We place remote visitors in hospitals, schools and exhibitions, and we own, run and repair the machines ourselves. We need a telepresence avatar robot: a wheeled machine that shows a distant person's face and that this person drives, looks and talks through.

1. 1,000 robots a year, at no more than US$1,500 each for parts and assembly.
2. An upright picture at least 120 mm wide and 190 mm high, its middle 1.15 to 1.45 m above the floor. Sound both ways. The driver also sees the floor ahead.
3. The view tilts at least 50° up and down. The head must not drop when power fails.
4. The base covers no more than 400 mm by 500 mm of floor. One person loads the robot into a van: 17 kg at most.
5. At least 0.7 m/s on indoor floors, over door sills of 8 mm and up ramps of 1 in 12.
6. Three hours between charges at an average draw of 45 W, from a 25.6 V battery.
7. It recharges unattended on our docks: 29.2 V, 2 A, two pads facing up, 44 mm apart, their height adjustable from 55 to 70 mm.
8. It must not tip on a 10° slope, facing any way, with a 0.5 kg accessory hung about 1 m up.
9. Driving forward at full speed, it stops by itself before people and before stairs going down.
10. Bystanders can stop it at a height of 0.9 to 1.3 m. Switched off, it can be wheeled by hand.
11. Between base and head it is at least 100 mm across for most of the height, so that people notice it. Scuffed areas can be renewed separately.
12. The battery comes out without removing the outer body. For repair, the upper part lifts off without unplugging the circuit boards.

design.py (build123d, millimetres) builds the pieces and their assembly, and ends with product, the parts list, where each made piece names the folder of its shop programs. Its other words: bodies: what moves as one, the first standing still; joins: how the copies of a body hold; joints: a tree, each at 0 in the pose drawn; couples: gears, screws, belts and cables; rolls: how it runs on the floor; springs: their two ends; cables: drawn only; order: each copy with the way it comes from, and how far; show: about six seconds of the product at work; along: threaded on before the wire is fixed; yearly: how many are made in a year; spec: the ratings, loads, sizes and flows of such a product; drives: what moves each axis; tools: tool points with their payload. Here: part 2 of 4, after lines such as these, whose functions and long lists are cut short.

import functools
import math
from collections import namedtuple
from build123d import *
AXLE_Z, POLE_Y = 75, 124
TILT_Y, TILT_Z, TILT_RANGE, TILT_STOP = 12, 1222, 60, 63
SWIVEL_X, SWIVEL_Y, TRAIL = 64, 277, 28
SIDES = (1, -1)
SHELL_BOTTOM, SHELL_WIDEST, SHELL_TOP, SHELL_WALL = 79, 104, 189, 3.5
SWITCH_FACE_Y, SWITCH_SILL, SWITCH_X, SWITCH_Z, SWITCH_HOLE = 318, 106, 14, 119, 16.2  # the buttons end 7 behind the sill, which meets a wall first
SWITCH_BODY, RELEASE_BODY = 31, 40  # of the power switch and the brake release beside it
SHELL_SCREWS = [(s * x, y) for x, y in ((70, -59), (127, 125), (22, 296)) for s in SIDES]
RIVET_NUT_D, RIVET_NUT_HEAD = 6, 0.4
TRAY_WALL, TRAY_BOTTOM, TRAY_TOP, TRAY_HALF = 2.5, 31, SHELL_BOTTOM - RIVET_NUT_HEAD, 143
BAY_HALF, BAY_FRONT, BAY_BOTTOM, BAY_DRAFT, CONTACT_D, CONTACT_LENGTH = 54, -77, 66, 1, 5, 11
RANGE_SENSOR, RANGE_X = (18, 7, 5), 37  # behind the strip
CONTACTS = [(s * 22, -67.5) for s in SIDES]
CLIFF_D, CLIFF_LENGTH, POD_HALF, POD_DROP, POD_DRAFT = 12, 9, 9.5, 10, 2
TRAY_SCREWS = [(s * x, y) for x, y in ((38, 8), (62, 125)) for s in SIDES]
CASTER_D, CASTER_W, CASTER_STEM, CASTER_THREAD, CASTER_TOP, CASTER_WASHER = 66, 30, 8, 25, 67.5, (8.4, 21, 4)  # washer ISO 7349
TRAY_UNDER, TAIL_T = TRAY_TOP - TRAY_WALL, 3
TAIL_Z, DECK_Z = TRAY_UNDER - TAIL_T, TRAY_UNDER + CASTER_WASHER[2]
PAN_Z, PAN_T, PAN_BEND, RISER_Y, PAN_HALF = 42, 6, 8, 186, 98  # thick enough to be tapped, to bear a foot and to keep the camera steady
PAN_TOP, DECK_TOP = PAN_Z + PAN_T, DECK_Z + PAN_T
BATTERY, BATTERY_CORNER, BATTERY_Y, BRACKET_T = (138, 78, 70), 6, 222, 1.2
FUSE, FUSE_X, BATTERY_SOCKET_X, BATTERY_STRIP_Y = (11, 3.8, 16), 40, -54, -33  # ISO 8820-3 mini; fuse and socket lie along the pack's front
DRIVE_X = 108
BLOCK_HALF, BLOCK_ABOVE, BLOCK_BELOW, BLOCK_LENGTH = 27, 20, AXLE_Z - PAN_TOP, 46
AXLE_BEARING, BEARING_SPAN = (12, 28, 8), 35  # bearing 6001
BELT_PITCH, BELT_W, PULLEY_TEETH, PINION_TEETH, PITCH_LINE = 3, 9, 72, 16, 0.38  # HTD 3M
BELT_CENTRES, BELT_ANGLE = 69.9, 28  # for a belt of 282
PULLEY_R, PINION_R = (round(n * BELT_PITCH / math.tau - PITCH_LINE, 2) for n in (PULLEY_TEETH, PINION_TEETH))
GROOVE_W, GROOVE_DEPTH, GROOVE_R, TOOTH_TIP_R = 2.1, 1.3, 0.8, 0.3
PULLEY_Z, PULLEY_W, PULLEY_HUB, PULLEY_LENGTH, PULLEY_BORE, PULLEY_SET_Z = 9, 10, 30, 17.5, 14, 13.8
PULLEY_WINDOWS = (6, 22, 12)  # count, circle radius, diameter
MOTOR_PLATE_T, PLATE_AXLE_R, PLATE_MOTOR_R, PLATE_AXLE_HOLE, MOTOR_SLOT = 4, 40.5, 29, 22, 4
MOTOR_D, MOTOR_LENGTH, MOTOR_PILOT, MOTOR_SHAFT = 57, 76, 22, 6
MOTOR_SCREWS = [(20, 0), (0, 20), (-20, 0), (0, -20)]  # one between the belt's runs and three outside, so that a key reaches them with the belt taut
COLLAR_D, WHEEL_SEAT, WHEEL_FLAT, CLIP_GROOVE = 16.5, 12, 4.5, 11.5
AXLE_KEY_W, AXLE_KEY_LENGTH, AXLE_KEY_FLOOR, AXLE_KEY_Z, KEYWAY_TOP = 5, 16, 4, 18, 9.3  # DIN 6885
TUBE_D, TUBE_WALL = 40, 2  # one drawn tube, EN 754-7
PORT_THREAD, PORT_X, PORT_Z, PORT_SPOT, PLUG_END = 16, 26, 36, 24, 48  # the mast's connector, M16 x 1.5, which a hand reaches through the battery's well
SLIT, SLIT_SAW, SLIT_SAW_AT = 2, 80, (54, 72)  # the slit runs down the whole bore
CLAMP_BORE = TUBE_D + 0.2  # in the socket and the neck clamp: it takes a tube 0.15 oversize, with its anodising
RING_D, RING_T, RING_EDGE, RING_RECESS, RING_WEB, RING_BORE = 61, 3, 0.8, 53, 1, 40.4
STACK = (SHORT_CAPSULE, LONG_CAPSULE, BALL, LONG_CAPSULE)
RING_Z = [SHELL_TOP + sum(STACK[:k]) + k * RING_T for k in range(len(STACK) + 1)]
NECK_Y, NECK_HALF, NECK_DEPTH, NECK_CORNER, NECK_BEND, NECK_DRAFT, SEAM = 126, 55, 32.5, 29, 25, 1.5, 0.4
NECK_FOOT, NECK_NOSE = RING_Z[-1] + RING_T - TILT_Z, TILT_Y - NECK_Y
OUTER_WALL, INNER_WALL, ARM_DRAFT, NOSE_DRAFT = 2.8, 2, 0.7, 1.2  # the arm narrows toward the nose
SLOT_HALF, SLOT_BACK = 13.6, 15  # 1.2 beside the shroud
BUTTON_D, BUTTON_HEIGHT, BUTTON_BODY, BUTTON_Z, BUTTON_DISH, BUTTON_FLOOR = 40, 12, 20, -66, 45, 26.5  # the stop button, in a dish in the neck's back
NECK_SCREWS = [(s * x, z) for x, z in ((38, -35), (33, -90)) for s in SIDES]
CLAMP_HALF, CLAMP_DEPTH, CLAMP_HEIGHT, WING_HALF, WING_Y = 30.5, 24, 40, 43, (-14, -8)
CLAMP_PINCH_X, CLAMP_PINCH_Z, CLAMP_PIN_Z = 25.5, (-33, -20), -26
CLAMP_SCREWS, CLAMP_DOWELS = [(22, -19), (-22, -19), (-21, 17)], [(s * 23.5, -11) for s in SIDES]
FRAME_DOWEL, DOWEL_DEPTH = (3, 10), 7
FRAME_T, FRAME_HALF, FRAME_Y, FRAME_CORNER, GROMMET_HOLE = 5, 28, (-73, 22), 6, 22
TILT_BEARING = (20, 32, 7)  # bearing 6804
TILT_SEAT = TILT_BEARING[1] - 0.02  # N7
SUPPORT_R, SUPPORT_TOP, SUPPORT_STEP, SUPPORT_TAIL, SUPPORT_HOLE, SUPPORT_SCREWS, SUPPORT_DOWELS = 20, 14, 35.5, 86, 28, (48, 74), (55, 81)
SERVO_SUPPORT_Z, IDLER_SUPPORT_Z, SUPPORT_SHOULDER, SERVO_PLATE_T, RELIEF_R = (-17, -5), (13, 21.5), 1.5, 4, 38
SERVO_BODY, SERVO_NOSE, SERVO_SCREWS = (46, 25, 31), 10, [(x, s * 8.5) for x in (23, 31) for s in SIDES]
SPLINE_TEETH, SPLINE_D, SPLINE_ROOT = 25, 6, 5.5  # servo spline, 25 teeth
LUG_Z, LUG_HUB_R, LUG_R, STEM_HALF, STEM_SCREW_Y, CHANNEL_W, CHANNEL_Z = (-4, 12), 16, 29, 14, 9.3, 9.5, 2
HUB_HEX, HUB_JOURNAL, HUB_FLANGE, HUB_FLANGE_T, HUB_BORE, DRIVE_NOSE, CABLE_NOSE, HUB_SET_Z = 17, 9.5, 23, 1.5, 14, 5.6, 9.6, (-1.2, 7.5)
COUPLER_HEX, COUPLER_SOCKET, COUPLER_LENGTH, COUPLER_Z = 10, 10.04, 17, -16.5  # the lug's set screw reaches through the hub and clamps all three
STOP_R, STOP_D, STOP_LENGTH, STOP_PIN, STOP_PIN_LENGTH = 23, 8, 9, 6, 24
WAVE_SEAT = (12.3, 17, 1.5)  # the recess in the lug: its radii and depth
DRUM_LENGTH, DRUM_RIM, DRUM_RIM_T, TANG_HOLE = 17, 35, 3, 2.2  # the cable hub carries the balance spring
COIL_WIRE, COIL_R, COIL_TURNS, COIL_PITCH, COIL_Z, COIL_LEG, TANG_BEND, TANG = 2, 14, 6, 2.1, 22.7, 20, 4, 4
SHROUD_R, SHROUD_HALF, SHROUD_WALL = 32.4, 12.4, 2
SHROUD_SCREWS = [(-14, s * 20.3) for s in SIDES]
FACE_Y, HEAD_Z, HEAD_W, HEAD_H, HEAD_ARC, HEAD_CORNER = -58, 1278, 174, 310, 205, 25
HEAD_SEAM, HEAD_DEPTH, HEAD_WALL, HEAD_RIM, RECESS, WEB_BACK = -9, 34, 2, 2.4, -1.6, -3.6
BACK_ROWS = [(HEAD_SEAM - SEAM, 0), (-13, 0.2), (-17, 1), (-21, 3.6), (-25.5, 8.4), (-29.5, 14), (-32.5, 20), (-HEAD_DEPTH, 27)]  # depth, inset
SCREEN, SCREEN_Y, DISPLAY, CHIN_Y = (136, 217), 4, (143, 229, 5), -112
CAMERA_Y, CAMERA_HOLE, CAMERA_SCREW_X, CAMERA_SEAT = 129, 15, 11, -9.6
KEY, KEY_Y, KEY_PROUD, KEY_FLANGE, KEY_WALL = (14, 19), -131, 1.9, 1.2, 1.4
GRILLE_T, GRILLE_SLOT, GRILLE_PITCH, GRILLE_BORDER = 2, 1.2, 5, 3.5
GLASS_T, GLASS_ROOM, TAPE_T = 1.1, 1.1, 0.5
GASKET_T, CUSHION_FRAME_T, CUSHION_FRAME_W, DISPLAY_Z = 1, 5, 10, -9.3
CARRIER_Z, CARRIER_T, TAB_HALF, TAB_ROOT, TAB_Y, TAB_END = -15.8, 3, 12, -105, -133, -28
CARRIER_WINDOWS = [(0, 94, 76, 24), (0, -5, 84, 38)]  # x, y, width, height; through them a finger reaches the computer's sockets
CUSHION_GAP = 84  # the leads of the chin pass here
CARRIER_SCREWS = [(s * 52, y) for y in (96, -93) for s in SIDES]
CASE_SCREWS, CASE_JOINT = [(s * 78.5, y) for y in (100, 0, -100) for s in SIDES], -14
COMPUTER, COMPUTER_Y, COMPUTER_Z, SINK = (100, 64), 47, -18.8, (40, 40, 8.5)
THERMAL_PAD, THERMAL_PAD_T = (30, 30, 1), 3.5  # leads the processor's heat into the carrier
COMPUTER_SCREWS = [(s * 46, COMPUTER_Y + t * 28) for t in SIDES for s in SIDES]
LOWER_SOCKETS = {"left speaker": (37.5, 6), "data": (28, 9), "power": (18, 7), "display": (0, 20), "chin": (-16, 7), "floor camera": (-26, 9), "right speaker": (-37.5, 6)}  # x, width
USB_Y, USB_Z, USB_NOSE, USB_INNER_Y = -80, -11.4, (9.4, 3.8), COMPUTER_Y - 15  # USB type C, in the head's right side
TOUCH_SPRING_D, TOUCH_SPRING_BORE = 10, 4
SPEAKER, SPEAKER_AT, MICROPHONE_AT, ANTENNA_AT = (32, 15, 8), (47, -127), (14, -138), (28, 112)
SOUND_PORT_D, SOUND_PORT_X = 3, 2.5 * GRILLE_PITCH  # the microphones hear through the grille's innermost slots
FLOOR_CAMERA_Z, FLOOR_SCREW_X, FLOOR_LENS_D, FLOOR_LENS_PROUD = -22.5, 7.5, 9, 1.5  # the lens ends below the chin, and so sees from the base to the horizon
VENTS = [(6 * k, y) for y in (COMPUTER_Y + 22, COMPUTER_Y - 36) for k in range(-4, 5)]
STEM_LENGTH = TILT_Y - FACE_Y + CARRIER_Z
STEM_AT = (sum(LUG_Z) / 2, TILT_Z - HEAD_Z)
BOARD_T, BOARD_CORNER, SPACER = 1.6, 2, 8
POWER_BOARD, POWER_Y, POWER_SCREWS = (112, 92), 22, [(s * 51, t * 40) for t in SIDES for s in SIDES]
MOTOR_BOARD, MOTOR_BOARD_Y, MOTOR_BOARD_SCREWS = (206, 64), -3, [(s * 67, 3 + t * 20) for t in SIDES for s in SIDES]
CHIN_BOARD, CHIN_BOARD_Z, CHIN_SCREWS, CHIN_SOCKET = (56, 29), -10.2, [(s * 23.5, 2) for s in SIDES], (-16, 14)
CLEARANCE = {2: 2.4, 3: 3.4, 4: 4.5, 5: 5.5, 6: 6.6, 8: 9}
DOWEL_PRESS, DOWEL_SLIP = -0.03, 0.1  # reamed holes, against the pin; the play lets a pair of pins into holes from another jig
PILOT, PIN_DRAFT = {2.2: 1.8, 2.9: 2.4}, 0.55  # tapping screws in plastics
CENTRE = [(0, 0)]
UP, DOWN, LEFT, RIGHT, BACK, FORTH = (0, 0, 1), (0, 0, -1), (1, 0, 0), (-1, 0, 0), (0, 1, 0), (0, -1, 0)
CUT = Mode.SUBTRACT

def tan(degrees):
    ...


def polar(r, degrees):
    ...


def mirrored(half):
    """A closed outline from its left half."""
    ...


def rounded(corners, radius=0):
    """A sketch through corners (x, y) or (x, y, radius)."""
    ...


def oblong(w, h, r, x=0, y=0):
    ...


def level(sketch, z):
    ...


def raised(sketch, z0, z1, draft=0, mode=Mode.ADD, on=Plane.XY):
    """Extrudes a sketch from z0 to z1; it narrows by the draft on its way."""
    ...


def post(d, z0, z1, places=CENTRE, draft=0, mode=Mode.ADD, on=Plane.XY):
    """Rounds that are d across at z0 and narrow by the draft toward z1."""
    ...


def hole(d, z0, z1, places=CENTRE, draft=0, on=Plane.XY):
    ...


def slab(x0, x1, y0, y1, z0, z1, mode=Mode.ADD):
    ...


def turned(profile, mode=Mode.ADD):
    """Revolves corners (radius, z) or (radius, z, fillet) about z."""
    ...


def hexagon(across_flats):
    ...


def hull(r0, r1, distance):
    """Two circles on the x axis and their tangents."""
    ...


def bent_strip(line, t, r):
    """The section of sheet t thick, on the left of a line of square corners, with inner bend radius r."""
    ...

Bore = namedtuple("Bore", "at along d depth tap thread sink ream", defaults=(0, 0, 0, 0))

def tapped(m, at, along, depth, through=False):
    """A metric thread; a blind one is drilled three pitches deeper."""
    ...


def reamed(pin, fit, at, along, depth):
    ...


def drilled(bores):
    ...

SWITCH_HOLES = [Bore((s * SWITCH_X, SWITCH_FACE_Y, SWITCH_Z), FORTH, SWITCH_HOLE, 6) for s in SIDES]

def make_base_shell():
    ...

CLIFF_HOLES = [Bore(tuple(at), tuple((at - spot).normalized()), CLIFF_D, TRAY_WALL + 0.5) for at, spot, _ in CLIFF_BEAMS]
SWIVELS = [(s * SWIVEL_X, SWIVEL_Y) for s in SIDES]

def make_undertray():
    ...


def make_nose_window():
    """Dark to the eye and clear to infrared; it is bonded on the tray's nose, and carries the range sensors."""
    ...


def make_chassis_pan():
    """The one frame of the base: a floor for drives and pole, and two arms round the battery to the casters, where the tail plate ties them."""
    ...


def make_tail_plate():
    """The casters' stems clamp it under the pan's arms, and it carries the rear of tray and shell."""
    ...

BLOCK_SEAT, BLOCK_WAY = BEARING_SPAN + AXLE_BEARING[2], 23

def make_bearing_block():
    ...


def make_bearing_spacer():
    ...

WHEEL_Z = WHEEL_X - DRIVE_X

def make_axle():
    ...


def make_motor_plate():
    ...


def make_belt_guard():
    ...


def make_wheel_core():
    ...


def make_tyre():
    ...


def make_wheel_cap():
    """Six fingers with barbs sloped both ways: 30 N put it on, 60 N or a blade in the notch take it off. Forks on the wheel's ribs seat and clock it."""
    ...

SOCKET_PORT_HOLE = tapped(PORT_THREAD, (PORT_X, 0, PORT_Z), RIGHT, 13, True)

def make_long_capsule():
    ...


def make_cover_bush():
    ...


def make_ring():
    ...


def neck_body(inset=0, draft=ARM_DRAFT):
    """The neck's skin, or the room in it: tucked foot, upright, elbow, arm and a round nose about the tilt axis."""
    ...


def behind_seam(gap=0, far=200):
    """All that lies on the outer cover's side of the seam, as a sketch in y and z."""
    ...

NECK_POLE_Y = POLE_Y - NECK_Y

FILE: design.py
WING_FRONT, WING_BACK = (NECK_POLE_Y + y for y in WING_Y)
NECK_BOSS_ENDS = (WING_BACK, WING_BACK, WING_FRONT, WING_FRONT)  # the upper pair squeezes the clamp's wings
ALONG_Y = Plane((0, 0, 0), x_dir=(1, 0, 0), z_dir=(0, -1, 0))  # its z is -y
BOSS_FLOOR = 2.2


def shroud_slot():
    raised(rounded(mirrored([(SLOT_HALF + (50 + SLOT_BACK) * tan(ARM_DRAFT), NECK_NOSE - 50, 0), (SLOT_HALF, NECK_NOSE + SLOT_BACK, 1)])), -50, 50, mode=CUT)


def pole_way(mode=CUT):
    post(TUBE_D + 0.6, NECK_FOOT - 1, NECK_FOOT + 9, [(0, NECK_POLE_Y)], mode=mode)


def make_outer_neck_cover():
    with BuildPart() as cover:
        add(neck_body())
        add(neck_body(OUTER_WALL, 0), mode=CUT)
        raised(behind_seam(SEAM / 2), -60, 60, mode=Mode.INTERSECT, on=Plane.YZ)
        with BuildPart():
            for place, end in zip(NECK_SCREWS, NECK_BOSS_ENDS):
                post(9.4, -end, -NECK_DEPTH, [place], -0.6, on=ALONG_Y)
            post(BUTTON_DISH + 2 * OUTER_WALL, OUTER_WALL - BUTTON_FLOOR, -NECK_DEPTH, [(0, BUTTON_Z)], -3, on=ALONG_Y)
            add(neck_body(1), mode=Mode.INTERSECT)
        hole(BUTTON_DISH, -BUTTON_FLOOR, -NECK_DEPTH - 1, [(0, BUTTON_Z)], -3, ALONG_Y)
        hole(SWITCH_HOLE, OUTER_WALL - BUTTON_FLOOR, -BUTTON_FLOOR, [(0, BUTTON_Z)], on=ALONG_Y)
        for place, end in zip(NECK_SCREWS, NECK_BOSS_ENDS):
            hole(6.2, -end - BOSS_FLOOR, -NECK_DEPTH - 1, [place], -0.6, ALONG_Y)
            hole(3.2, -end, -end - BOSS_FLOOR, [place], on=ALONG_Y)
        shroud_slot()
        pole_way()
    return cover.part


def make_inner_neck_cover():
    with BuildPart() as cover:
        add(neck_body())
        add(neck_body(INNER_WALL), mode=CUT)
        raised(behind_seam(-SEAM / 2), -60, 60, mode=CUT, on=Plane.YZ)
        with BuildPart():
            post(6, -WING_FRONT, NECK_DEPTH, NECK_SCREWS, -0.6, on=ALONG_Y)
            add(neck_body(1), mode=Mode.INTERSECT)
        hole(PILOT[2.9], -WING_FRONT, -WING_FRONT + 10.5, NECK_SCREWS, PIN_DRAFT, ALONG_Y)
        shroud_slot()
        pole_way()
    return cover.part


# ---- Neck frame

CLAMP_OUTLINE = mirrored([(CLAMP_HALF, -CLAMP_DEPTH, 3), (CLAMP_HALF, WING_Y[0], 4.5), (WING_HALF, WING_Y[0], 1), (WING_HALF, WING_Y[1], 1), (CLAMP_HALF, WING_Y[1], 4.5), (CLAMP_HALF, CLAMP_DEPTH, 1)])
CLAMP_TOP_HOLES = [tapped(4, (x, y, 0), DOWN, 9) for x, y in CLAMP_SCREWS]
CLAMP_DOWEL_HOLES = [reamed(FRAME_DOWEL[0], DOWEL_PRESS, (x, y, 0), DOWN, DOWEL_DEPTH) for x, y in CLAMP_DOWELS]
CLAMP_BACK_HOLES = [*(Bore((CLAMP_PINCH_X, CLAMP_DEPTH, z), FORTH, CLEARANCE[5], CLAMP_DEPTH) for z in CLAMP_PINCH_Z),
                    *(tapped(5, (CLAMP_PINCH_X, -SLIT / 2, z), FORTH, 11) for z in CLAMP_PINCH_Z),
                    *(Bore((x, WING_Y[1], z), FORTH, 3.2, WING_Y[1] - WING_Y[0]) for x, z in NECK_SCREWS[:2]),
                    tapped(4, (0, CLAMP_DEPTH, CLAMP_PIN_Z), FORTH, 6, True)]


def make_neck_clamp():
    r = CLAMP_BORE / 2
    with BuildPart() as clamp:
        raised(rounded(CLAMP_OUTLINE), -CLAMP_HEIGHT, 0)
        turned([(0, -CLAMP_HEIGHT), (r + 0.8, -CLAMP_HEIGHT), (r, 0.8 - CLAMP_HEIGHT), (r, 0), (0, 0)], CUT)
        slab(0, WING_HALF, -SLIT / 2, SLIT / 2, -CLAMP_HEIGHT, 0, CUT)
        drilled(CLAMP_TOP_HOLES + CLAMP_DOWEL_HOLES + CLAMP_BACK_HOLES)
    return clamp.part


SUPPORT_PLACES, SUPPORT_DOWEL_PLACES = ([(sum(z) / 2, TILT_Y - POLE_Y + x) for z in (SERVO_SUPPORT_Z, IDLER_SUPPORT_Z) for x in row] for row in (SUPPORT_SCREWS, SUPPORT_DOWELS))
FRAME_DOWEL_HOLES = [reamed(FRAME_DOWEL[0], DOWEL_SLIP, (x, y, FRAME_T), DOWN, FRAME_T) for x, y in SUPPORT_DOWEL_PLACES + CLAMP_DOWELS]  # they place the hinge in the covers' slot
FRAME_HOLES = [(CLEARANCE[4], CLAMP_SCREWS + SUPPORT_PLACES), (GROMMET_HOLE, CENTRE)]


def frame_outline():
    return rounded(mirrored([(FRAME_HALF, y) for y in FRAME_Y]), FRAME_CORNER)


def make_neck_frame():
    with BuildPart() as frame:
        raised(frame_outline(), 0, FRAME_T)
        for d, places in FRAME_HOLES:
            hole(d, 0, FRAME_T, places)
        drilled(FRAME_DOWEL_HOLES)
    return frame.part


# ---- Tilt hinge

def support_outline():
    """A ring round the axis, and a tail that is screwed up to the frame."""
    with BuildSketch() as outline:
        Circle(SUPPORT_R)
        add(rounded([(0, -SUPPORT_R), (SUPPORT_TAIL, -SUPPORT_R + 3, 3), (SUPPORT_TAIL, 0, 1), (SUPPORT_STEP, 0, 3.3), (SUPPORT_STEP, SUPPORT_TOP, 3), polar(SUPPORT_R, 80), (0, 0)]))
    return outline.sketch


def support_holes(z):
    return [*(tapped(4, (x, 0, sum(z) / 2), FORTH, 9) for x in SUPPORT_SCREWS), *(reamed(FRAME_DOWEL[0], DOWEL_PRESS, (x, 0, sum(z) / 2), FORTH, DOWEL_DEPTH) for x in SUPPORT_DOWELS)]


def bearing_seat(mouth, back):
    """The seat of a 6804, open at mouth, with a shoulder toward the lug."""
    way, seat = math.copysign(1, back - mouth), TILT_SEAT / 2
    floor = back - way * SUPPORT_SHOULDER
    turned([(0, mouth), (seat + 0.4, mouth), (seat, mouth + way * 0.4), (seat, floor), (SUPPORT_HOLE / 2, floor), (SUPPORT_HOLE / 2, back), (0, back)], CUT)


SERVO_PLATE_Z = SERVO_SUPPORT_Z[0] + SERVO_PLATE_T
SERVO_HOLES = [Bore((x, y, SERVO_PLATE_Z), DOWN, CLEARANCE[3], SERVO_PLATE_T, sink=6.72) for x, y in SERVO_SCREWS]  # ISO 10642 M3
STOP_HOLE = Bore((STOP_R, 0, IDLER_SUPPORT_Z[1]), DOWN, STOP_PIN + DOWEL_PRESS, IDLER_SUPPORT_Z[1] - IDLER_SUPPORT_Z[0])  # reamed


def make_servo_support():
    with BuildPart() as support:
        raised(support_outline(), *SERVO_SUPPORT_Z)
        turned([(SUPPORT_R - 0.2, SERVO_PLATE_Z), (RELIEF_R, SERVO_PLATE_Z), (RELIEF_R, 0), (SUPPORT_R - 0.2, 0)], CUT)  # the shroud turns here
        bearing_seat(*SERVO_SUPPORT_Z)
        drilled(support_holes(SERVO_SUPPORT_Z) + SERVO_HOLES)
    return support.part


def make_idler_support():
    with BuildPart() as support:
        raised(support_outline(), *IDLER_SUPPORT_Z)
        bearing_seat(*reversed(IDLER_SUPPORT_Z))
        drilled([*support_holes(IDLER_SUPPORT_Z), STOP_HOLE])
    return support.part


def lug_outline():
    """A hub, a sector whose shoulders meet the stop, and the stem that carries the head."""
    with BuildSketch() as outline:
        Circle(LUG_R)
        apex = -STOP_D / 2 / math.sin(math.radians(TILT_STOP))
        x, y = polar(60, TILT_STOP)
        add(rounded([(apex, 0), (apex + x, -y), (apex + x + 30, 0), (apex + x, y)]), mode=CUT)
        Circle(LUG_HUB_R)
        add(oblong(STEM_LENGTH, 2 * STEM_HALF, 0, -STEM_LENGTH / 2))
        fillet([v for v in outline.vertices() if abs(math.hypot(v.X, v.Y) - LUG_HUB_R) < 0.01 and abs(v.Y) > 1 or abs(abs(v.Y) - STEM_HALF) < 0.01 and v.X > -LUG_R], 3.1)
    return outline.sketch


LUG_FACE_HOLES = [tapped(3, (x, y, LUG_Z[0]), UP, 7) for x, y in SHROUD_SCREWS]
LUG_EDGE_HOLES = [*(tapped(4, (-STEM_LENGTH, s * STEM_SCREW_Y, STEM_AT[0]), LEFT, 11) for s in SIDES),
                  *(Bore((0, -LUG_R, z), BACK, CLEARANCE[3], 10) for z in HUB_SET_Z), *(tapped(3, (0, 10 - LUG_R, z), BACK, 12, True) for z in HUB_SET_Z)]


def make_head_lug():
    with BuildPart() as lug:
        raised(lug_outline(), *LUG_Z)
        raised(hexagon(HUB_HEX), *LUG_Z, mode=CUT)
        inner, outer, depth = WAVE_SEAT
        turned([(inner, LUG_Z[1] - depth), (outer, LUG_Z[1] - depth), (outer, LUG_Z[1]), (inner, LUG_Z[1])], CUT)
        slab(-STEM_LENGTH, 0, -CHANNEL_W / 2, CHANNEL_W / 2, CHANNEL_Z, LUG_Z[1], CUT)  # the harness runs here
        drilled(LUG_FACE_HOLES + LUG_EDGE_HOLES)
    return lug.part


HUB_R, HUB_NOSE_HEX = TILT_BEARING[0] / 2 + 0.004, HUB_HEX - 0.04  # k5
DRUM_END = -HUB_JOURNAL - DRUM_LENGTH
DRIVE_TAIL = [(HUB_FLANGE / 2, -HUB_JOURNAL - HUB_FLANGE_T)]
CABLE_TAIL = [(HUB_FLANGE / 2, DRUM_END), (DRUM_RIM / 2, DRUM_END), (DRUM_RIM / 2, DRUM_END - DRUM_RIM_T)]


def hub_profile(nose, tail):
    """From the nose's tip over the journal to the tail; z is 0 at the lug's face."""
    r, end = tail[-1]
    return [(HUB_R - 1, nose), (HUB_R, nose - 1), (HUB_R, -HUB_JOURNAL), (HUB_FLANGE / 2, -HUB_JOURNAL), *tail[:-1], (r, end + 0.4), (r - 0.4, end)]


def tilt_hub(nose, tail):
    with BuildPart() as hub:
        turned([(0, nose), *hub_profile(nose, tail), (0, tail[-1][1])])
        raised(oblong(30, 30, 0) - hexagon(HUB_NOSE_HEX), 0, nose, mode=CUT)
    return hub.part


HUB_CROSS_HOLE = Bore((0, -HUB_NOSE_HEX / 2, HUB_SET_Z[0] - LUG_Z[0]), BACK, CLEARANCE[3], 5)


def make_drive_hub():
    with BuildPart() as hub:
        add(tilt_hub(DRIVE_NOSE, DRIVE_TAIL))
        raised(hexagon(COUPLER_SOCKET), -20, 20, mode=CUT)
        drilled([HUB_CROSS_HOLE])
    return hub.part


COIL_TURN = Rot(0, 0, math.degrees(math.acos((COIL_R + (COIL_WIRE + STOP_PIN) / 2) / STOP_R)))  # the spring's leg bears on the stop pin
COIL_PLACE, COIL_HEIGHT = Pos(0, 0, COIL_Z) * COIL_TURN, COIL_TURNS * COIL_PITCH
LEG_TIP, TANG_TIP = ((COIL_PLACE * Pos(p)).position for p in ((COIL_R, -COIL_LEG, 0), (COIL_R, TANG_BEND, COIL_HEIGHT + TANG_BEND + TANG)))
TANG_SEAT = Bore((TANG_TIP.X, -TANG_TIP.Y, DRUM_END - DRUM_RIM_T), UP, TANG_HOLE, DRUM_RIM_T)


def make_cable_hub():
    """Its drum is the balance spring's mandrel, and its rim takes the spring's tang."""
    with BuildPart() as hub:
        add(tilt_hub(CABLE_NOSE, CABLE_TAIL))
        hole(HUB_BORE, DRUM_END - DRUM_RIM_T, CABLE_NOSE)
        slab(-20, 0, -CHANNEL_W / 2, CHANNEL_W / 2, 0, CABLE_NOSE, CUT)
        drilled([TANG_SEAT])
    return hub.part


def make_balance_spring():
    """It winds up as the head nods, and carries most of its weight: the servo's gears and the friction washer hold the rest without power."""
    r = COIL_WIRE / 2
    with BuildPart() as spring:
        turned([(COIL_R - r, -r, r - 0.05), (COIL_R + r, -r, r - 0.05), (COIL_R + r, COIL_HEIGHT + r, r - 0.05), (COIL_R - r, COIL_HEIGHT + r, r - 0.05)])
        post(COIL_WIRE - 0.02, 0, COIL_LEG, [(COIL_R, 0)], on=ALONG_Y)
        with BuildLine(Plane.YZ.offset(COIL_R)) as tang:
            CenterArc((0, COIL_HEIGHT + TANG_BEND), TANG_BEND, -90, 90)
            Line((TANG_BEND, COIL_HEIGHT + TANG_BEND), (TANG_BEND, COIL_HEIGHT + TANG_BEND + TANG))
        with BuildSketch(Plane((COIL_R, 0, COIL_HEIGHT), z_dir=BACK)):
            Circle(r - 0.01)
        sweep(path=tang.wire())
    return spring.part


def spline_corners(play=0):
    return [polar(((SPLINE_ROOT, SPLINE_D)[k % 2] + play) / 2, 180 * k / SPLINE_TEETH) for k in range(2 * SPLINE_TEETH)]

def make_coupler():
    with BuildPart() as coupler:
        raised(hexagon(COUPLER_HEX), 0, COUPLER_LENGTH)
        turned([(COUPLER_HEX / 2 - 0.3, COUPLER_LENGTH), (COUPLER_HEX / 2 + 1.7, COUPLER_LENGTH - 2), (COUPLER_HEX / 2 + 1.7, COUPLER_LENGTH)], CUT)
        raised(rounded(spline_corners()), 0, COUPLER_LENGTH, mode=CUT)
    return coupler.part


SHROUD_WEB_Z = LUG_Z[0] - SHROUD_WALL
SHROUD_KEY_HOLES = [Bore((0, -SHROUD_R, z), BACK, 3.4, 3) for z in HUB_SET_Z]


def shroud_moulding():
    r, inner = SHROUD_R, SHROUD_R - SHROUD_WALL
    with BuildPart() as shroud:
        turned([(SUPPORT_R + 0.6, SHROUD_WEB_Z), (inner - 0.1, SHROUD_WEB_Z), (inner + 0.05, -SHROUD_HALF), (r - 0.15, -SHROUD_HALF), (r, SHROUD_WEB_Z), (r - 0.25, SHROUD_HALF),
                (inner + 0.15, SHROUD_HALF), (inner - 0.1, LUG_Z[0]), (SUPPORT_R + 0.6, LUG_Z[0])])
        raised(oblong(30, 2 * STEM_HALF + 0.6, 0, -r), LUG_Z[0], SHROUD_HALF, -1, CUT)
        hole(CLEARANCE[3], SHROUD_WEB_Z, LUG_Z[0], SHROUD_SCREWS)
    return shroud.part


def make_shroud():
    with BuildPart() as shroud:
        add(shroud_moulding())
        drilled(SHROUD_KEY_HOLES)
    return shroud.part


# ---- Head

def head_outline(inset=0):
    half, arc = HEAD_W / 2 - inset, HEAD_ARC - inset
    top = HEAD_H / 2 - inset
    corner = top - arc + math.sqrt(arc * arc - half * half)
    with BuildSketch() as outline:
        with BuildLine():
            for s in SIDES:
                Line((s * half, -s * corner), (s * half, s * corner))
                ThreePointArc((s * half, s * corner), (0, s * top), (-s * half, s * corner))
        make_face()
        fillet(outline.vertices(), max(HEAD_CORNER - inset, HEAD_CORNER - 8 - inset / 4))
    return outline.sketch.face()


CHIN_PLACES = [(x, KEY_Y + y) for x, y in CHIN_SCREWS]
CAMERA_PLACES = [(s * CAMERA_SCREW_X, CAMERA_Y) for s in SIDES]


def key_outline(grow=0):
    return oblong(KEY[0] + 2 * grow, KEY[1] + 2 * grow, 3 + grow, y=KEY_Y)


def make_bezel():
    with BuildPart() as bezel:
        raised(head_outline(), HEAD_SEAM, 0, 1.5)
        fillet(bezel.faces().sort_by(Axis.Z)[-1].edges(), 1)
        raised(head_outline(HEAD_RIM), RECESS, 1, mode=CUT)
        raised(head_outline(HEAD_WALL), HEAD_SEAM, WEB_BACK, 1.5, CUT)
        for d, screw, end, places in ((6, 2.9, CASE_JOINT, CASE_SCREWS), (4.6, 2.2, CAMERA_SEAT, CAMERA_PLACES), (4.6, 2.2, CHIN_BOARD_Z + BOARD_T, CHIN_PLACES)):
            post(d, end, WEB_BACK, places, -1)
            hole(PILOT[screw], end, WEB_BACK + 0.6, places, PIN_DRAFT)
        for s in SIDES:  # ribs that locate the display
            for t in SIDES:
                raised(oblong(1.3, 24, 0, s * (DISPLAY[0] / 2 + 0.9), SCREEN_Y + t * 60), WEB_BACK, HEAD_SEAM + 1, 1)
                raised(oblong(16, 1.3, 0, s * 44, SCREEN_Y + t * (DISPLAY[1] / 2 + 0.9)), WEB_BACK, HEAD_SEAM + 1, 1)
            raised(oblong(SPEAKER[0] - 6, SPEAKER[1] - 5, 3, s * SPEAKER_AT[0], SPEAKER_AT[1]), WEB_BACK, 0, mode=CUT)
            hole(SOUND_PORT_D, WEB_BACK, 0, [(s * SOUND_PORT_X, MICROPHONE_AT[1])])
        raised(oblong(*SCREEN, 0.5, y=SCREEN_Y), WEB_BACK, 0, mode=CUT)
        raised(key_outline(0.2), WEB_BACK, 0, mode=CUT)
        hole(CAMERA_HOLE, WEB_BACK, 0, [(0, CAMERA_Y)])
    return bezel.part


@functools.cache
def back_body(inset=0):
    """The domed back of the head, or the room in it."""
    rows = []
    for k, (z, edge) in enumerate(BACK_ROWS):
        (z0, e0), (z1, e1) = BACK_ROWS[max(k - 1, 0)], BACK_ROWS[min(k + 1, len(BACK_ROWS) - 1)]
        slope = 0 if k == 0 else math.pi / 2 if k == len(BACK_ROWS) - 1 else math.atan2(e1 - e0, z0 - z1)
        rows.append(level(head_outline(edge + inset * math.cos(slope)), z + inset * math.sin(slope)).outer_wire())
    return Solid.make_loft(rows)


def lens_window(mode):
    top = FLOOR_CAMERA_Z + FLOOR_LENS_D / 2 + 0.7
    raised(oblong(FLOOR_LENS_D + 1.4, 22, 2, y=-HEAD_H / 2 + 5), top, -HEAD_DEPTH - 1, -2, mode)


def usb_notch(mode):
    raised(oblong(8, USB_NOSE[0] + 0.1, 0, -HEAD_W / 2, USB_Y), USB_Z - USB_NOSE[1] / 2, HEAD_SEAM, -1, mode)


def make_head_back():
    floor = HEAD_WALL - HEAD_DEPTH
    with BuildPart() as back:
        add(back_body())
        add(back_body(HEAD_WALL), mode=CUT)
        with BuildPart():
            for x, y in CASE_SCREWS:
                raised(oblong(15, 9.2, 4.5, x + math.copysign(2.9, x), y), CASE_JOINT, -HEAD_DEPTH, -1)
            add(back_body(HEAD_WALL / 2), mode=Mode.INTERSECT)
        hole(6.2, CASE_JOINT - BOSS_FLOOR, -HEAD_DEPTH, CASE_SCREWS, -1)
        hole(3.2, CASE_JOINT, CASE_JOINT - BOSS_FLOOR, CASE_SCREWS)
        post(6, CARRIER_Z, floor - 0.5, CARRIER_SCREWS, -1)
        hole(PILOT[2.9], CARRIER_Z, floor + 1, CARRIER_SCREWS, PIN_DRAFT)
        raised(oblong(LUG_Z[1] - LUG_Z[0] + 1, 2 * STEM_HALF + 1, 0.5, *STEM_AT), -HEAD_DEPTH, floor, mode=CUT)
        lens_window(CUT)
        usb_notch(CUT)
        with BuildSketch(Plane.XY.offset(-HEAD_DEPTH)):
            with Locations(*VENTS):
                SlotOverall(26, 2, rotation=90)
        extrude(amount=HEAD_WALL, mode=CUT)
    return back.part


def face_part(low, high, room=0.3):
    """The part of the bezel's recess between two heights."""
    return (head_outline(HEAD_RIM + room) & oblong(200, high - low, 0, y=(low + high) / 2)).face()


def pane():
    return face_part(CHIN_Y - SEAM / 2 + GLASS_ROOM, HEAD_H, GLASS_ROOM)


def make_glass_tape():
    with BuildPart() as tape:
        raised(pane() - oblong(*SCREEN, 0.5, y=SCREEN_Y), 0, TAPE_T)
        hole(CAMERA_HOLE, 0, TAPE_T, [(0, CAMERA_Y)])
    return tape.part


def make_grille():
    with BuildPart() as grille:
        raised(face_part(-HEAD_H, CHIN_Y - SEAM / 2), RECESS, RECESS + GRILLE_T)
        with BuildSketch(Plane.XY.offset(RECESS)):
            arc, top = HEAD_ARC - HEAD_RIM - GRILLE_BORDER, CHIN_Y - GRILLE_BORDER
            for k in range(2, 16):
                x = (k + 0.5) * GRILLE_PITCH
                low = HEAD_ARC - HEAD_H / 2 - math.sqrt(arc * arc - x * x) + max(x - 70, 0) * 0.6
                with Locations(*((s * x, (low + top) / 2) for s in SIDES)):
                    SlotOverall(top - low, GRILLE_SLOT, rotation=90)
            add(key_outline(0.2))
        extrude(amount=GRILLE_T, mode=CUT)
    return grille.part


def make_call_key():
    """A light guide over the chin board's lamp and the touch spring; its flange lies behind the bezel."""
    seat = CHIN_BOARD_Z + BOARD_T
    with BuildPart() as key:
        raised(key_outline(), WEB_BACK, KEY_PROUD, 1)
        fillet(key.faces().sort_by(Axis.Z)[-1].edges(), 1)
        raised(key_outline(KEY_FLANGE), WEB_BACK, WEB_BACK - KEY_FLANGE)
        raised(key_outline(), WEB_BACK - KEY_FLANGE, seat, 1)
        raised(key_outline(-1.3), seat, KEY_PROUD - KEY_WALL, 1, CUT)
    return key.part


def carrier_plate():
    with BuildSketch() as plate:
        add(oblong(*DISPLAY[:2], 5, y=SCREEN_Y))
        add([oblong(w, h, 5, x, y) for x, y, w, h in CARRIER_WINDOWS], mode=CUT)
        for d, places in ((3.2, CARRIER_SCREWS), (4.2, COMPUTER_SCREWS), (CLEARANCE[4], [(STEM_AT[0], STEM_AT[1] + s * STEM_SCREW_Y) for s in SIDES])):
            with Locations(*places):
                Circle(d / 2, mode=CUT)
    return plate.sketch


TAB_HOLES = [Bore((s * FLOOR_SCREW_X, TAB_Y, FLOOR_CAMERA_Z), BACK, CLEARANCE[2], CARRIER_T) for s in SIDES]


def make_head_carrier():
    front = CARRIER_Z + CARRIER_T
    with BuildPart() as carrier:
        raised(carrier_plate(), CARRIER_Z, front)
        raised(bent_strip([(TAB_ROOT, front), (TAB_Y, front), (TAB_Y, TAB_END)], CARRIER_T, CARRIER_T), -TAB_HALF, TAB_HALF, on=Plane.YZ)
        drilled(TAB_HOLES)
    return carrier.part


GASKET_WINDOW = tuple(v + 0.6 for v in SCREEN)
CUSHION_WINDOW = tuple(v - 2 * CUSHION_FRAME_W for v in DISPLAY[:2])


def make_display_gasket():
    with BuildPart() as gasket:
        raised(oblong(*DISPLAY[:2], 1) - oblong(*GASKET_WINDOW, 0.5), 0, GASKET_T)
    return gasket.part


def cushion_corners():
    """A frame that is open toward the chin."""
    (w, h), (a, b) = (v / 2 for v in DISPLAY[:2]), (v / 2 for v in CUSHION_WINDOW)
    return mirrored([(a, b, 0.5), (a, -b, 0.5), (CUSHION_GAP / 2, -b, 1), (CUSHION_GAP / 2, -h, 1), (w, -h, 1), (w, h, 1)])


def make_display_cushion():
    with BuildPart() as cushion:
        raised(rounded(cushion_corners()), 0, CUSHION_FRAME_T)
    return cushion.part


BOOT_D, BOOT_BORE, BOOT_T = 11, 7, 6


def make_microphone_boot():
    with BuildPart() as boot:
        post(BOOT_D, 0, BOOT_T)
        hole(BOOT_BORE, 0, BOOT_T)
    return boot.part


def sink_corners(fins=9, base=2, fin=1.4):
    w, _, h = SINK
    corners = [(w / 2, 0)]
    for k in range(fins):
        x = w / 2 - k * (w - fin) / (fins - 1)
        corners += [(x, base), (x, h), (x - fin, h), (x - fin, base)][(k == 0):4 - (k == fins - 1)]
    return [*corners, (-w / 2, 0)]


def make_heat_spreader():
    with BuildPart() as sink:
        raised(rounded(sink_corners()), -SINK[1] / 2, SINK[1] / 2, on=Plane.XZ)
    return sink.part


# ---- Circuit boards

def bare_board(size, screws, d):
    with BuildPart() as board:
        raised(oblong(*size, BOARD_CORNER), 0, BOARD_T)
        hole(d, 0, BOARD_T, screws)
    return board.part


def make_power_board():
    return bare_board(POWER_BOARD, POWER_SCREWS, 3.2)


def make_motor_board():
    return bare_board(MOTOR_BOARD, MOTOR_BOARD_SCREWS, 3.2)


def make_chin_board():
    return bare_board(CHIN_BOARD, CHIN_SCREWS, 2.2)


# ---- Bought units

def make_motor_case():
    """Face at z = 0; Hall sensors and the encoder sit under the rear cap, where the leads leave."""
    r, cap = MOTOR_D / 2, 14 - MOTOR_LENGTH
    with BuildPart() as case:
        turned([(0, -MOTOR_LENGTH), (r - 1, -MOTOR_LENGTH, 2), (r - 1, cap), (r, cap), (r, 0, 1), (MOTOR_PILOT / 2, 0), (MOTOR_PILOT / 2, 2), (0, 2)])
        slab(-4, 4, r - 3, r + 3, 2 - MOTOR_LENGTH, cap + 6)
        hole(MOTOR_SHAFT + 0.06, 2, cap)
        hole(29, -10, cap + 6)
        hole(4, 0, -8, MOTOR_SCREWS)
    return case.part


PINION_Z, PINION_SET_Z, SHAFT_FLAT = PULLEY_Z - 1, 15, 2.5


def make_motor_shaft():
    with BuildPart() as shaft:
        post(MOTOR_SHAFT, 14.1 - MOTOR_LENGTH, 26)
        post(28, -10.1, 20.1 - MOTOR_LENGTH)
        slab(-3, 3, SHAFT_FLAT, 3, 10, 26, CUT)
    return shaft.part


def toothed(teeth, tip):
    """The section of an HTD 3M pulley: round-bottomed grooves between rounded tips."""
    mouth, root = math.sqrt(tip ** 2 - GROOVE_W ** 2 / 4), tip - GROOVE_DEPTH
    groove = [(mouth, -GROOVE_W / 2, TOOTH_TIP_R), (root, -GROOVE_W / 3, GROOVE_R), (root, GROOVE_W / 3, GROOVE_R), (mouth, GROOVE_W / 2, TOOTH_TIP_R)]
    return rounded([(*tuple(Vector(x, y).rotate(Axis.Z, 360 * k / teeth))[:2], r) for k in range(teeth) for x, y, r in groove])


PULLEY_SET_HOLE, KEYWAY_W = tapped(4, (0, PULLEY_HUB / 2, PULLEY_SET_Z), FORTH, 7, True), AXLE_KEY_W + 0.02


def make_axle_pulley():
    count, circle, window = PULLEY_WINDOWS
    with BuildPart() as pulley:
        raised(toothed(PULLEY_TEETH, PULLEY_R), 0, PULLEY_W)
        hole(window, 0, PULLEY_W, [polar(circle, 360 * k / count) for k in range(count)])
        post(PULLEY_HUB, PULLEY_W, PULLEY_LENGTH)
        turned([(0, 0), (PULLEY_BORE / 2 + 0.5, 0), (PULLEY_BORE / 2, 0.5), (PULLEY_BORE / 2, PULLEY_LENGTH), (0, PULLEY_LENGTH)], CUT)
        slab(-KEYWAY_W / 2, KEYWAY_W / 2, 0, KEYWAY_TOP, 0, PULLEY_LENGTH, CUT)
        drilled([PULLEY_SET_HOLE])
    return pulley.part


def make_pinion():
    with BuildPart() as pinion:
        raised(toothed(PINION_TEETH, PINION_R), 1, PULLEY_W + 1)
        for z in (0, PULLEY_W + 1):
            post(18, z, z + 1)
        post(14, PULLEY_W + 2, 18)
        hole(MOTOR_SHAFT + 0.02, 0, 18)
        hole(3, 0, -7, [(0, PINION_SET_Z)], on=ALONG_Y)
    return pinion.part


def make_belt():
    with BuildPart() as belt:
        raised(hull(PULLEY_R + 1.2, PINION_R + 1.2, BELT_CENTRES) - hull(PULLEY_R, PINION_R, BELT_CENTRES), 0, BELT_W)
    return belt.part


def make_caster_stem():
    """The caster's parts stand on the floor under its swivel."""
    with BuildPart() as stem:
        post(10, 58, CASTER_TOP + 0.1)
        raised(hexagon(14), CASTER_TOP + 0.1, TAIL_Z)  # a spanner reaches it between the wheels and the tail plate
        post(CASTER_STEM, TAIL_Z, TAIL_Z + CASTER_THREAD)
    return stem.part


def make_caster_body():
    r = CASTER_D / 2
    with BuildPart() as body:
        raised(rounded([(-9, CASTER_TOP), (-9, 45, 20), (TRAIL - 4, r - 16, 12), (TRAIL + 30, r + 4, 14), (TRAIL + 12, CASTER_D, 16), (9, CASTER_TOP)]), -2.6, 2.6, on=Plane.YZ)
        post(18, 61, CASTER_TOP)
        post(13, 56.5, 61)
        hole(10.06, 57.9, CASTER_TOP)
        hole(8.06, -3, 3, [(TRAIL, r)], on=Plane.YZ)
    return body.part


def make_caster_wheel():
    """Twin wheels on their axle, along z."""
    r, w = CASTER_D / 2, CASTER_W / 2
    with BuildPart() as wheel:
        turned([(0, -w), (r - 1, -w, 5), (r, -2.7, 1), (4, -2.7), (4, 2.7), (r, 2.7, 1), (r - 1, w, 5), (0, w)])
    return wheel.part


def make_battery():
    """The fuse stands in a finger recess of its underside, the XT30 socket in a notch of its top."""
    with BuildPart() as battery:
        raised(oblong(*BATTERY[:2], BATTERY_CORNER), 0, BATTERY[2])
        fillet(battery.edges().filter_by(Plane.XY), 3)
        raised(oblong(24, 14, 2, FUSE_X, BATTERY_STRIP_Y - 2), 0, 8, mode=CUT)
        raised(oblong(FUSE[0], FUSE[1] - 0.06, 0.5, FUSE_X, BATTERY_STRIP_Y), 0, FUSE[2] + 1, mode=CUT)  # for the holder's spring clips
        raised(oblong(14, 14, 2, BATTERY_SOCKET_X, BATTERY_STRIP_Y - 2), BATTERY[2], BATTERY[2] - 12, mode=CUT)
    return battery.part


def make_fuse():
    with BuildPart() as fuse:
        raised(oblong(*FUSE[:2], 0.5), 0, FUSE[2])
    return fuse.part


def make_switch(depth=SWITCH_BODY):
    """Panel face at z = 0, body below."""
    with BuildPart() as switch:
        turned([(0, -depth), (5, -depth), (5, 7 - depth), (8, 7 - depth), (8, 0), (9.5, 0), (9, 1.8), (6, 1.8), (6, 3, 0.6), (0, 3)])
    return switch.part


def make_stop_switch():
    r = BUTTON_D / 2
    with BuildPart() as switch:
        turned([(0, -BUTTON_BODY), (7, -BUTTON_BODY), (7, -9), (8, -9), (8, 0), (11, 0), (11, 2), (6, 2), (6, 5.5), (r, 5.5), (r, BUTTON_HEIGHT - 2, 3), (r / 2, BUTTON_HEIGHT, 30), (0, BUTTON_HEIGHT)])
    return switch.part


def make_mast_socket():
    """Its hexagon bears on z = 0; the pole's leads are potted in its back."""
    with BuildPart() as socket:
        post(PORT_THREAD, -9, 11)
        raised(hexagon(19), 0, 3)
    return socket.part


def make_mast_plug():
    """In the socket's coordinates: screw ring, body and cable clamp."""
    with BuildPart() as plug:
        turned([(PORT_THREAD / 2, 4), (10, 4), (10, 18), (8.5, 18), (8.5, PLUG_END - 10), (7, PLUG_END), (0, PLUG_END), (0, 11), (PORT_THREAD / 2, 11)])
    return plug.part


def make_range_sensor():
    """It looks along z, with its gasket at z = 0."""
    with BuildPart() as sensor:
        raised(oblong(*RANGE_SENSOR[:2], 1), -RANGE_SENSOR[2], 0)
        raised(oblong(7, 3.6, 0.5), -0.5, 0, mode=CUT)
    return sensor.part


def thin_nut(d, across_flats, height):
    with BuildPart() as nut:
        raised(hexagon(across_flats), 0, height)
        hole(d, 0, height)
    return nut.part


def make_cliff_sensor():
    """It looks along z, and its flange lies on the tray's outside."""
    r = CLIFF_D / 2 - 0.05
    with BuildPart() as sensor:
        turned([(0, -CLIFF_LENGTH), (r - 0.5, -CLIFF_LENGTH), (r, 1 - CLIFF_LENGTH), (r, 0), (7.5, 0), (7, 1), (0, 1)])
    return sensor.part


def make_charge_contact():
    with BuildPart() as contact:
        turned([(0, -3.5), (2, -3.5, 1.5), (2, -1), (4.5, -1), (4.5, 0), (CONTACT_D / 2, 0), (CONTACT_D / 2, CONTACT_LENGTH), (0, CONTACT_LENGTH)])
    return contact.part


def make_grommet():
    r = GROMMET_HOLE / 2
    with BuildPart() as grommet:
        turned([(8, -1.5, 1), (r + 1.5, -1.5), (r + 1.5, 0), (r, 0), (r, FRAME_T), (r + 2, FRAME_T), (r + 2, FRAME_T + 1.5), (8, FRAME_T + 1.5, 1)])
    return grommet.part


def make_servo_case():
    """Face at z = 0, with the output on the z axis."""
    length, width, height = SERVO_BODY
    with BuildPart() as case:
        raised(oblong(length, width, 3, length / 2 - SERVO_NOSE), -height, 0)
        hole(9.06, 0, -3)
        hole(17, -3, -6)
        hole(3, 0, -5.5, SERVO_SCREWS)
    return case.part


def make_servo_output():
    seat = COUPLER_Z - SERVO_SUPPORT_Z[0]
    with BuildPart() as output:
        post(16, -5.95, -3.05)
        post(9, -3.05, seat)
        raised(rounded(spline_corners(-0.04)), seat, seat + 4)
        hole(3, seat + 4, -4)
    return output.part


def make_glass():
    with BuildPart() as glass:
        raised(pane(), RECESS + TAPE_T, RECESS + TAPE_T + GLASS_T)
    return glass.part


def make_display():
    with BuildPart() as display:
        raised(oblong(*DISPLAY[:2], 1), 0, DISPLAY[2])
    return display.part


def make_front_camera():
    """The board's front is at z = 0."""
    with BuildPart() as camera:
        raised(oblong(28, 16, 1), -1, 0)
        raised(oblong(15, 15, 1), 0, 5)
        turned([(0, 5), (7.2, 5), (7.2, 7.7), (5.6, 7.7), (3.6, 6.2), (0, 7)])
        hole(2.4, -1, 0, [(s * CAMERA_SCREW_X, 0) for s in SIDES])
    return camera.part


def make_floor_camera():
    """It hangs from z = 0 and looks down."""
    with BuildPart() as camera:
        raised(oblong(22, 10, 1), -5, 0)
        tip, r = -HEAD_H / 2 - FLOOR_LENS_PROUD - TAB_Y, FLOOR_LENS_D / 2
        turned([(0, tip), (r / 2, tip + 0.3), (r - 0.6, tip + 1.2), (r, tip + 1.2), (r, -5), (0, -5)])
        hole(2, 0, -4, [(s * FLOOR_SCREW_X, 0) for s in SIDES])
    return camera.part


def make_speaker():
    with BuildPart() as speaker:
        raised(oblong(*SPEAKER[:2], 3), -SPEAKER[2], 0)
        raised(oblong(SPEAKER[0] - 7, SPEAKER[1] - 6, 3), -1, 0, mode=CUT)
    return speaker.part


PROCESSOR_TOP = 3.2


def make_computer():
    """A board with its processor, radio can and keyed sockets, whose mouths face its edges. It lies face down, so its x is the head's -x."""
    edge_x, edge_y = (v / 2 for v in COMPUTER)
    sockets = [*((Pos(-x, -edge_y), w) for x, w in LOWER_SOCKETS.values()),
               *((Pos(x, edge_y) * Rot(0, 0, 180), w) for x, w in ((0, 12), (ANTENNA_AT[0], 4), (-ANTENNA_AT[0], 4))),
               (Pos(edge_x, USB_INNER_Y - COMPUTER_Y) * Rot(0, 0, 90), 9)]
    with BuildPart() as computer:
        raised(oblong(*COMPUTER, 2), 0, BOARD_T)
        raised(oblong(26, 26, 1), BOARD_T, PROCESSOR_TOP)
        raised(oblong(16, 22, 1, 33), BOARD_T, 4)
        for place, w in sockets:
            raised(place * oblong(w, 6, 0, y=3), BOARD_T, 6.4)
            raised(place * oblong(w - 1.2, 3, 0, y=1.5), BOARD_T + 0.1, 5.8, mode=CUT)
        hole(3.2, 0, BOARD_T, [(x, y - COMPUTER_Y) for x, y in COMPUTER_SCREWS])
    return computer.part


def make_usb_socket():
    """In the head's coordinates: its nose lies in the notch of the back, and the carrier's edge takes the plug's push."""
    face, (w, h) = 0.3 - HEAD_W / 2, USB_NOSE
    with BuildPart() as socket:
        raised(oblong(w, h, 0, USB_Y, USB_Z), face, face + 2.3, on=Plane.YZ)
        raised(oblong(w + 4, h + 1, 0.5, USB_Y, USB_Z - 0.5), face + 2.3, -DISPLAY[0] / 2 - 0.1, on=Plane.YZ)
        raised(oblong(8.34, 2.56, 1.2, USB_Y, USB_Z), face, face + 6.2, mode=CUT, on=Plane.YZ)
        raised(oblong(6.7, 0.7, 0, USB_Y, USB_Z), face + 1.7, face + 6.2, on=Plane.YZ)
    return socket.part


def make_touch_spring():
    """The call key's electrode: a coil round the lamp whose flat-wound top presses on the inside of the key."""
    r, top = TOUCH_SPRING_D / 2, KEY_PROUD - KEY_WALL - CHIN_BOARD_Z - BOARD_T
    with BuildPart() as spring:
        turned([(r - 0.5, 0), (r, 0), (r, top), (TOUCH_SPRING_BORE / 2, top), (TOUCH_SPRING_BORE / 2, top - 0.5), (r - 0.5, top - 0.5)])
    return spring.part


def make_thermal_pad():
    with BuildPart() as pad:
        raised(oblong(*THERMAL_PAD), 0, THERMAL_PAD_T)
    return pad.part


def make_antenna():
    with BuildPart() as antenna:
        raised(oblong(34, 10, 1), 0, 0.6)
    return antenna.part


# ---- Standard parts. A screw's origin is under its head, and its shank points to -z

SOCKET_KEY = {2: 1.5, 3: 2.5, 4: 3, 5: 4, 6: 5}
BUTTON_HEAD = {3: (5.7, 1.65, 2), 4: (7.6, 2.2, 2.5), 5: (9.5, 2.75, 3), 6: (10.5, 3.3, 4)}
CAP_HEAD = {2: 3.8, 4: 7, 5: 8.5, 6: 10}
TAPPING_HEAD = {2.2: (4.2, 1.8), 2.9: (5.5, 2.4)}


def shank(d, length):
    return [(0, -length), (0.39 * d, -length), (d / 2, 0.11 * d - length)]


@functools.cache
def cap_screw(m, length):
    with BuildPart() as screw:
        turned([*shank(m, length), (m / 2, 0), (CAP_HEAD[m] / 2, 0), (CAP_HEAD[m] / 2, m), (0, m)])
        raised(hexagon(SOCKET_KEY[m]), m, 0.45 * m, mode=CUT)
    return screw.part


@functools.cache
def button_screw(m, length):
    d, h, key = BUTTON_HEAD[m]
    with BuildPart() as screw:
        turned([*shank(m, length), (m / 2, 0), (d / 2, 0), (d / 2, 0.15 * h), (0.39 * d, 0.65 * h), (0.22 * d, h), (0, h)])
        raised(hexagon(key), h, 0.4 * h, mode=CUT)
    return screw.part


@functools.cache
def countersunk_screw(m, length):
    with BuildPart() as screw:
        turned([*shank(m, length), (m / 2, -0.62 * m), (1.12 * m, 0), (0, 0)])
        raised(hexagon(BUTTON_HEAD[m][2]), 0, -0.44 * m, mode=CUT)
    return screw.part


@functools.cache
def set_screw(m, length):
    with BuildPart() as screw:
        turned([*shank(m, length), (m / 2, 0), (0, 0)])
        raised(hexagon(m / 2), 0, -0.6 * m, mode=CUT)
    return screw.part


@functools.cache
def tapping_screw(d, length):
    head, h = TAPPING_HEAD[d]
    with BuildPart() as screw:
        turned([(0, -length), (0.1 * d, -length), (d / 2, 0.8 * d - length), (d / 2, 0), (head / 2, 0), (head / 2, 0.58 * h), (0.33 * head, h), (0, h)])
        for w, l in ((0.2 * d, d), (d, 0.2 * d)):
            raised(oblong(w, l, 0), h, 0.5 * h, mode=CUT)
    return screw.part


@functools.cache
def sleeve(bore, d, length):
    """A washer, spacer or bearing ring, standing on z = 0."""
    with BuildPart() as ring:
        post(d, 0, length)
        hole(bore, 0, length)
    return ring.part


def flanged_sleeve(bore, d, length, flange, thickness):
    """A rivet nut or a bush: its flange lies above z = 0."""
    with BuildPart() as nut:
        turned([(bore / 2, -length), (d / 2, -length), (d / 2, 0), (flange / 2, 0), (flange / 2, thickness), (bore / 2, thickness)])
    return nut.part


def make_circlip():
    with BuildPart() as clip:
        post(15.6, 0, 1, [(0, -0.4)])
        post(3.4, 0, 1, [(s * 2.4, 7.3) for s in SIDES])
        hole(1.7, 0, 1, [(s * 2.4, 7.5) for s in SIDES])
        hole(CLIP_GROOVE, 0, 1)
        slab(-0.7, 0.7, 0, 10, 0, 1, CUT)
    return clip.part


def make_axle_key():
    with BuildPart() as key:
        with BuildSketch():
            SlotOverall(AXLE_KEY_LENGTH - 0.2, AXLE_KEY_W)
        extrude(amount=AXLE_KEY_W)
    return key.part


@functools.cache
def dowel(d, length):
    """It stands on z = 0."""
    with BuildPart() as pin:
        turned([(0, 0), (0.4 * d, 0), (d / 2, 0.2 * d), (d / 2, length - 0.1 * d), (0.45 * d, length), (0, length)])
    return pin.part


def make_stop_pin():
    with BuildPart() as pin:
        turned([*shank(STOP_PIN, STOP_PIN_LENGTH), (STOP_PIN / 2, 0, 0.4), (0, 0)])
    return pin.part


def make_lock_nut():
    with BuildPart() as nut:
        raised(hexagon(13), 0, 6.8)
        post(12.2, 6.8, 9.2, draft=20)
        hole(CASTER_STEM, 0, 9.2)
    return nut.part


# ---- Places

def facing(at, way):
    """A place whose z points this way."""
    return Plane(at, z_dir=way).location


def spots(frame, places, z, way=UP):
    return [frame * facing((x, y, z), way) for x, y in places]


def seated(frame, bores, lift=0):
    """Screws that go into these holes, with their heads lift before the mouth."""
    return [frame * facing(Vector(b.at) - Vector(b.along) * lift, -Vector(b.along)) for b in bores]


def each(frames, places):
    return [frame * place for frame in frames for place in places]


FLOOR = Location()
BELT_WAY = (0, *polar(1, BELT_ANGLE))
DRIVES = [Plane((s * DRIVE_X, 0, AXLE_Z), x_dir=(0, s, 0), z_dir=(s, 0, 0)).location for s in SIDES]
BELTS = [Plane((s * DRIVE_X, 0, AXLE_Z), x_dir=BELT_WAY, z_dir=(s, 0, 0)).location for s in SIDES]
PLATES = [BELTS[0], BELTS[0] * Pos(0, 0, -2 * DRIVE_X - MOTOR_PLATE_T)]
MOTORS = [belt * Pos(BELT_CENTRES, 0, 0) * Rot(0, 0, turn) for belt, turn in zip(BELTS, (0, 180))]
WHEELS = [drive * Pos(0, 0, WHEEL_Z) for drive in DRIVES]
CASTERS = [Pos(x, y, 0) for x, y in SWIVELS]
SWITCHES = [facing(b.at, BACK) for b in SWITCH_HOLES]

STRAP, PACK, SOCKET = Pos(0, BATTERY_Y, DECK_TOP), Pos(0, BATTERY_Y, TRAY_UNDER), Pos(0, POLE_Y, PAN_TOP)
PORT = SOCKET * facing(SOCKET_PORT_HOLE.at, LEFT)
NOSE = Pos(0, BAY_FRONT, TRAY_TOP) * Rot(90 + BAY_DRAFT, 0, 0) * Pos(0, (BAY_BOTTOM - TRAY_TOP) / 2, 0)
RANGE_PLACES = [NOSE * Pos(s * RANGE_X, 1, 0) for s in SIDES]
POWER, CONTROL = Pos(0, POWER_Y, PAN_TOP + SPACER), Pos(0, MOTOR_BOARD_Y, AXLE_Z + BLOCK_ABOVE + SPACER)
COVERS = [Pos(0, POLE_Y, z + RING_T) for z in RING_Z[:-1]]
BUSHES = [cover * end for cover, length in zip(COVERS, STACK) for end in (FLOOR, facing((0, 0, length), DOWN))]
POLE_TOP, NECK = Pos(0, POLE_Y, TILT_Z), Pos(0, NECK_Y, TILT_Z)
HINGE = Plane((0, TILT_Y, TILT_Z), x_dir=BACK, z_dir=LEFT).location
SERVO, BUTTON = HINGE * Pos(0, 0, SERVO_SUPPORT_Z[0]), NECK * facing((0, BUTTON_FLOOR, BUTTON_Z), BACK)
TILT_BEARINGS = [HINGE * Pos(0, 0, z) for z in (LUG_Z[0] - HUB_JOURNAL, LUG_Z[1] + HUB_JOURNAL - TILT_BEARING[2])]
AXLE_BEARINGS = each(DRIVES, [Pos(0, 0, -BLOCK_SEAT), Pos(0, 0, -AXLE_BEARING[2])])
HEAD = Pos(0, FACE_Y, HEAD_Z) * Rot(90, 0, 0)
COMPUTER_PLACE = HEAD * Pos(0, COMPUTER_Y, COMPUTER_Z) * Rot(0, 180, 0)

if __name__ == "__main__":
    block, spacer, axle, pulley, motor_plate, guard = make_bearing_block(), make_bearing_spacer(), make_axle(), make_axle_pulley(), make_motor_plate(), make_belt_guard()
    motor_case, motor_shaft, pinion, belt = make_motor_case(), make_motor_shaft(), make_pinion(), make_belt()
    wheel_core, tyre, wheel_cap = make_wheel_core(), make_tyre(), make_wheel_cap()
    caster_stem, caster_body, caster_wheel, lock_nut = make_caster_stem(), make_caster_body(), make_caster_wheel(), make_lock_nut()
    switch_nut, cliff_sensor, contact = thin_nut(16, 19, 3), make_cliff_sensor(), make_charge_contact()
    rivet_nut = flanged_sleeve(4, RIVET_NUT_D + 0.08, 9, 7.5, RIVET_NUT_HEAD)
    ring, bush, long_capsule = make_ring(), make_cover_bush(), make_long_capsule()
    speaker, boot, antenna = make_speaker(), make_microphone_boot(), make_antenna()
    assembly = Compound(children=[
        Location() * make_base_shell(),  # Base shell-1
        *[p * rivet_nut for p in spots(FLOOR, SHELL_SCREWS, SHELL_BOTTOM, DOWN)],  # Rivet nut
        *[p * button_screw(4, 12) for p in spots(FLOOR, SHELL_SCREWS[:4], TRAY_UNDER, DOWN) + spots(FLOOR, SHELL_SCREWS[4:], TAIL_Z, DOWN)],  # Shell screw
        SWITCHES[0] * make_switch(),  # Power switch-1
        SWITCHES[1] * make_switch(RELEASE_BODY),  # Release switch-1
        BUTTON * make_stop_switch(),  # Stop switch-1
        *[p * Pos(0, 0, -wall - 3) * switch_nut for p, wall in zip([*SWITCHES, BUTTON], (SHELL_WALL, SHELL_WALL, OUTER_WALL))],  # Switch nut
        Location() * make_undertray(),  # Undertray-1
        *[p * button_screw(4, 10) for p in spots(FLOOR, TRAY_SCREWS, PAN_Z - TRAY_WALL, DOWN)],  # Tray screw
        *[p * cliff_sensor for p in seated(FLOOR, CLIFF_HOLES)],  # Cliff sensor
        NOSE * make_nose_window(),  # Nose window-1
        *[p * make_range_sensor() for p in RANGE_PLACES],  # Range sensor
        *[p * contact for p in spots(FLOOR, CONTACTS, BAY_BOTTOM)],  # Charge contact
        *[p * thin_nut(CONTACT_D, 8, 2.7) for p in spots(FLOOR, CONTACTS, BAY_BOTTOM + TRAY_WALL)],  # Contact nut
        Location() * make_chassis_pan(),  # Chassis pan-1
        Pos(0, 0, TAIL_Z) * make_tail_plate(),  # Tail plate-1
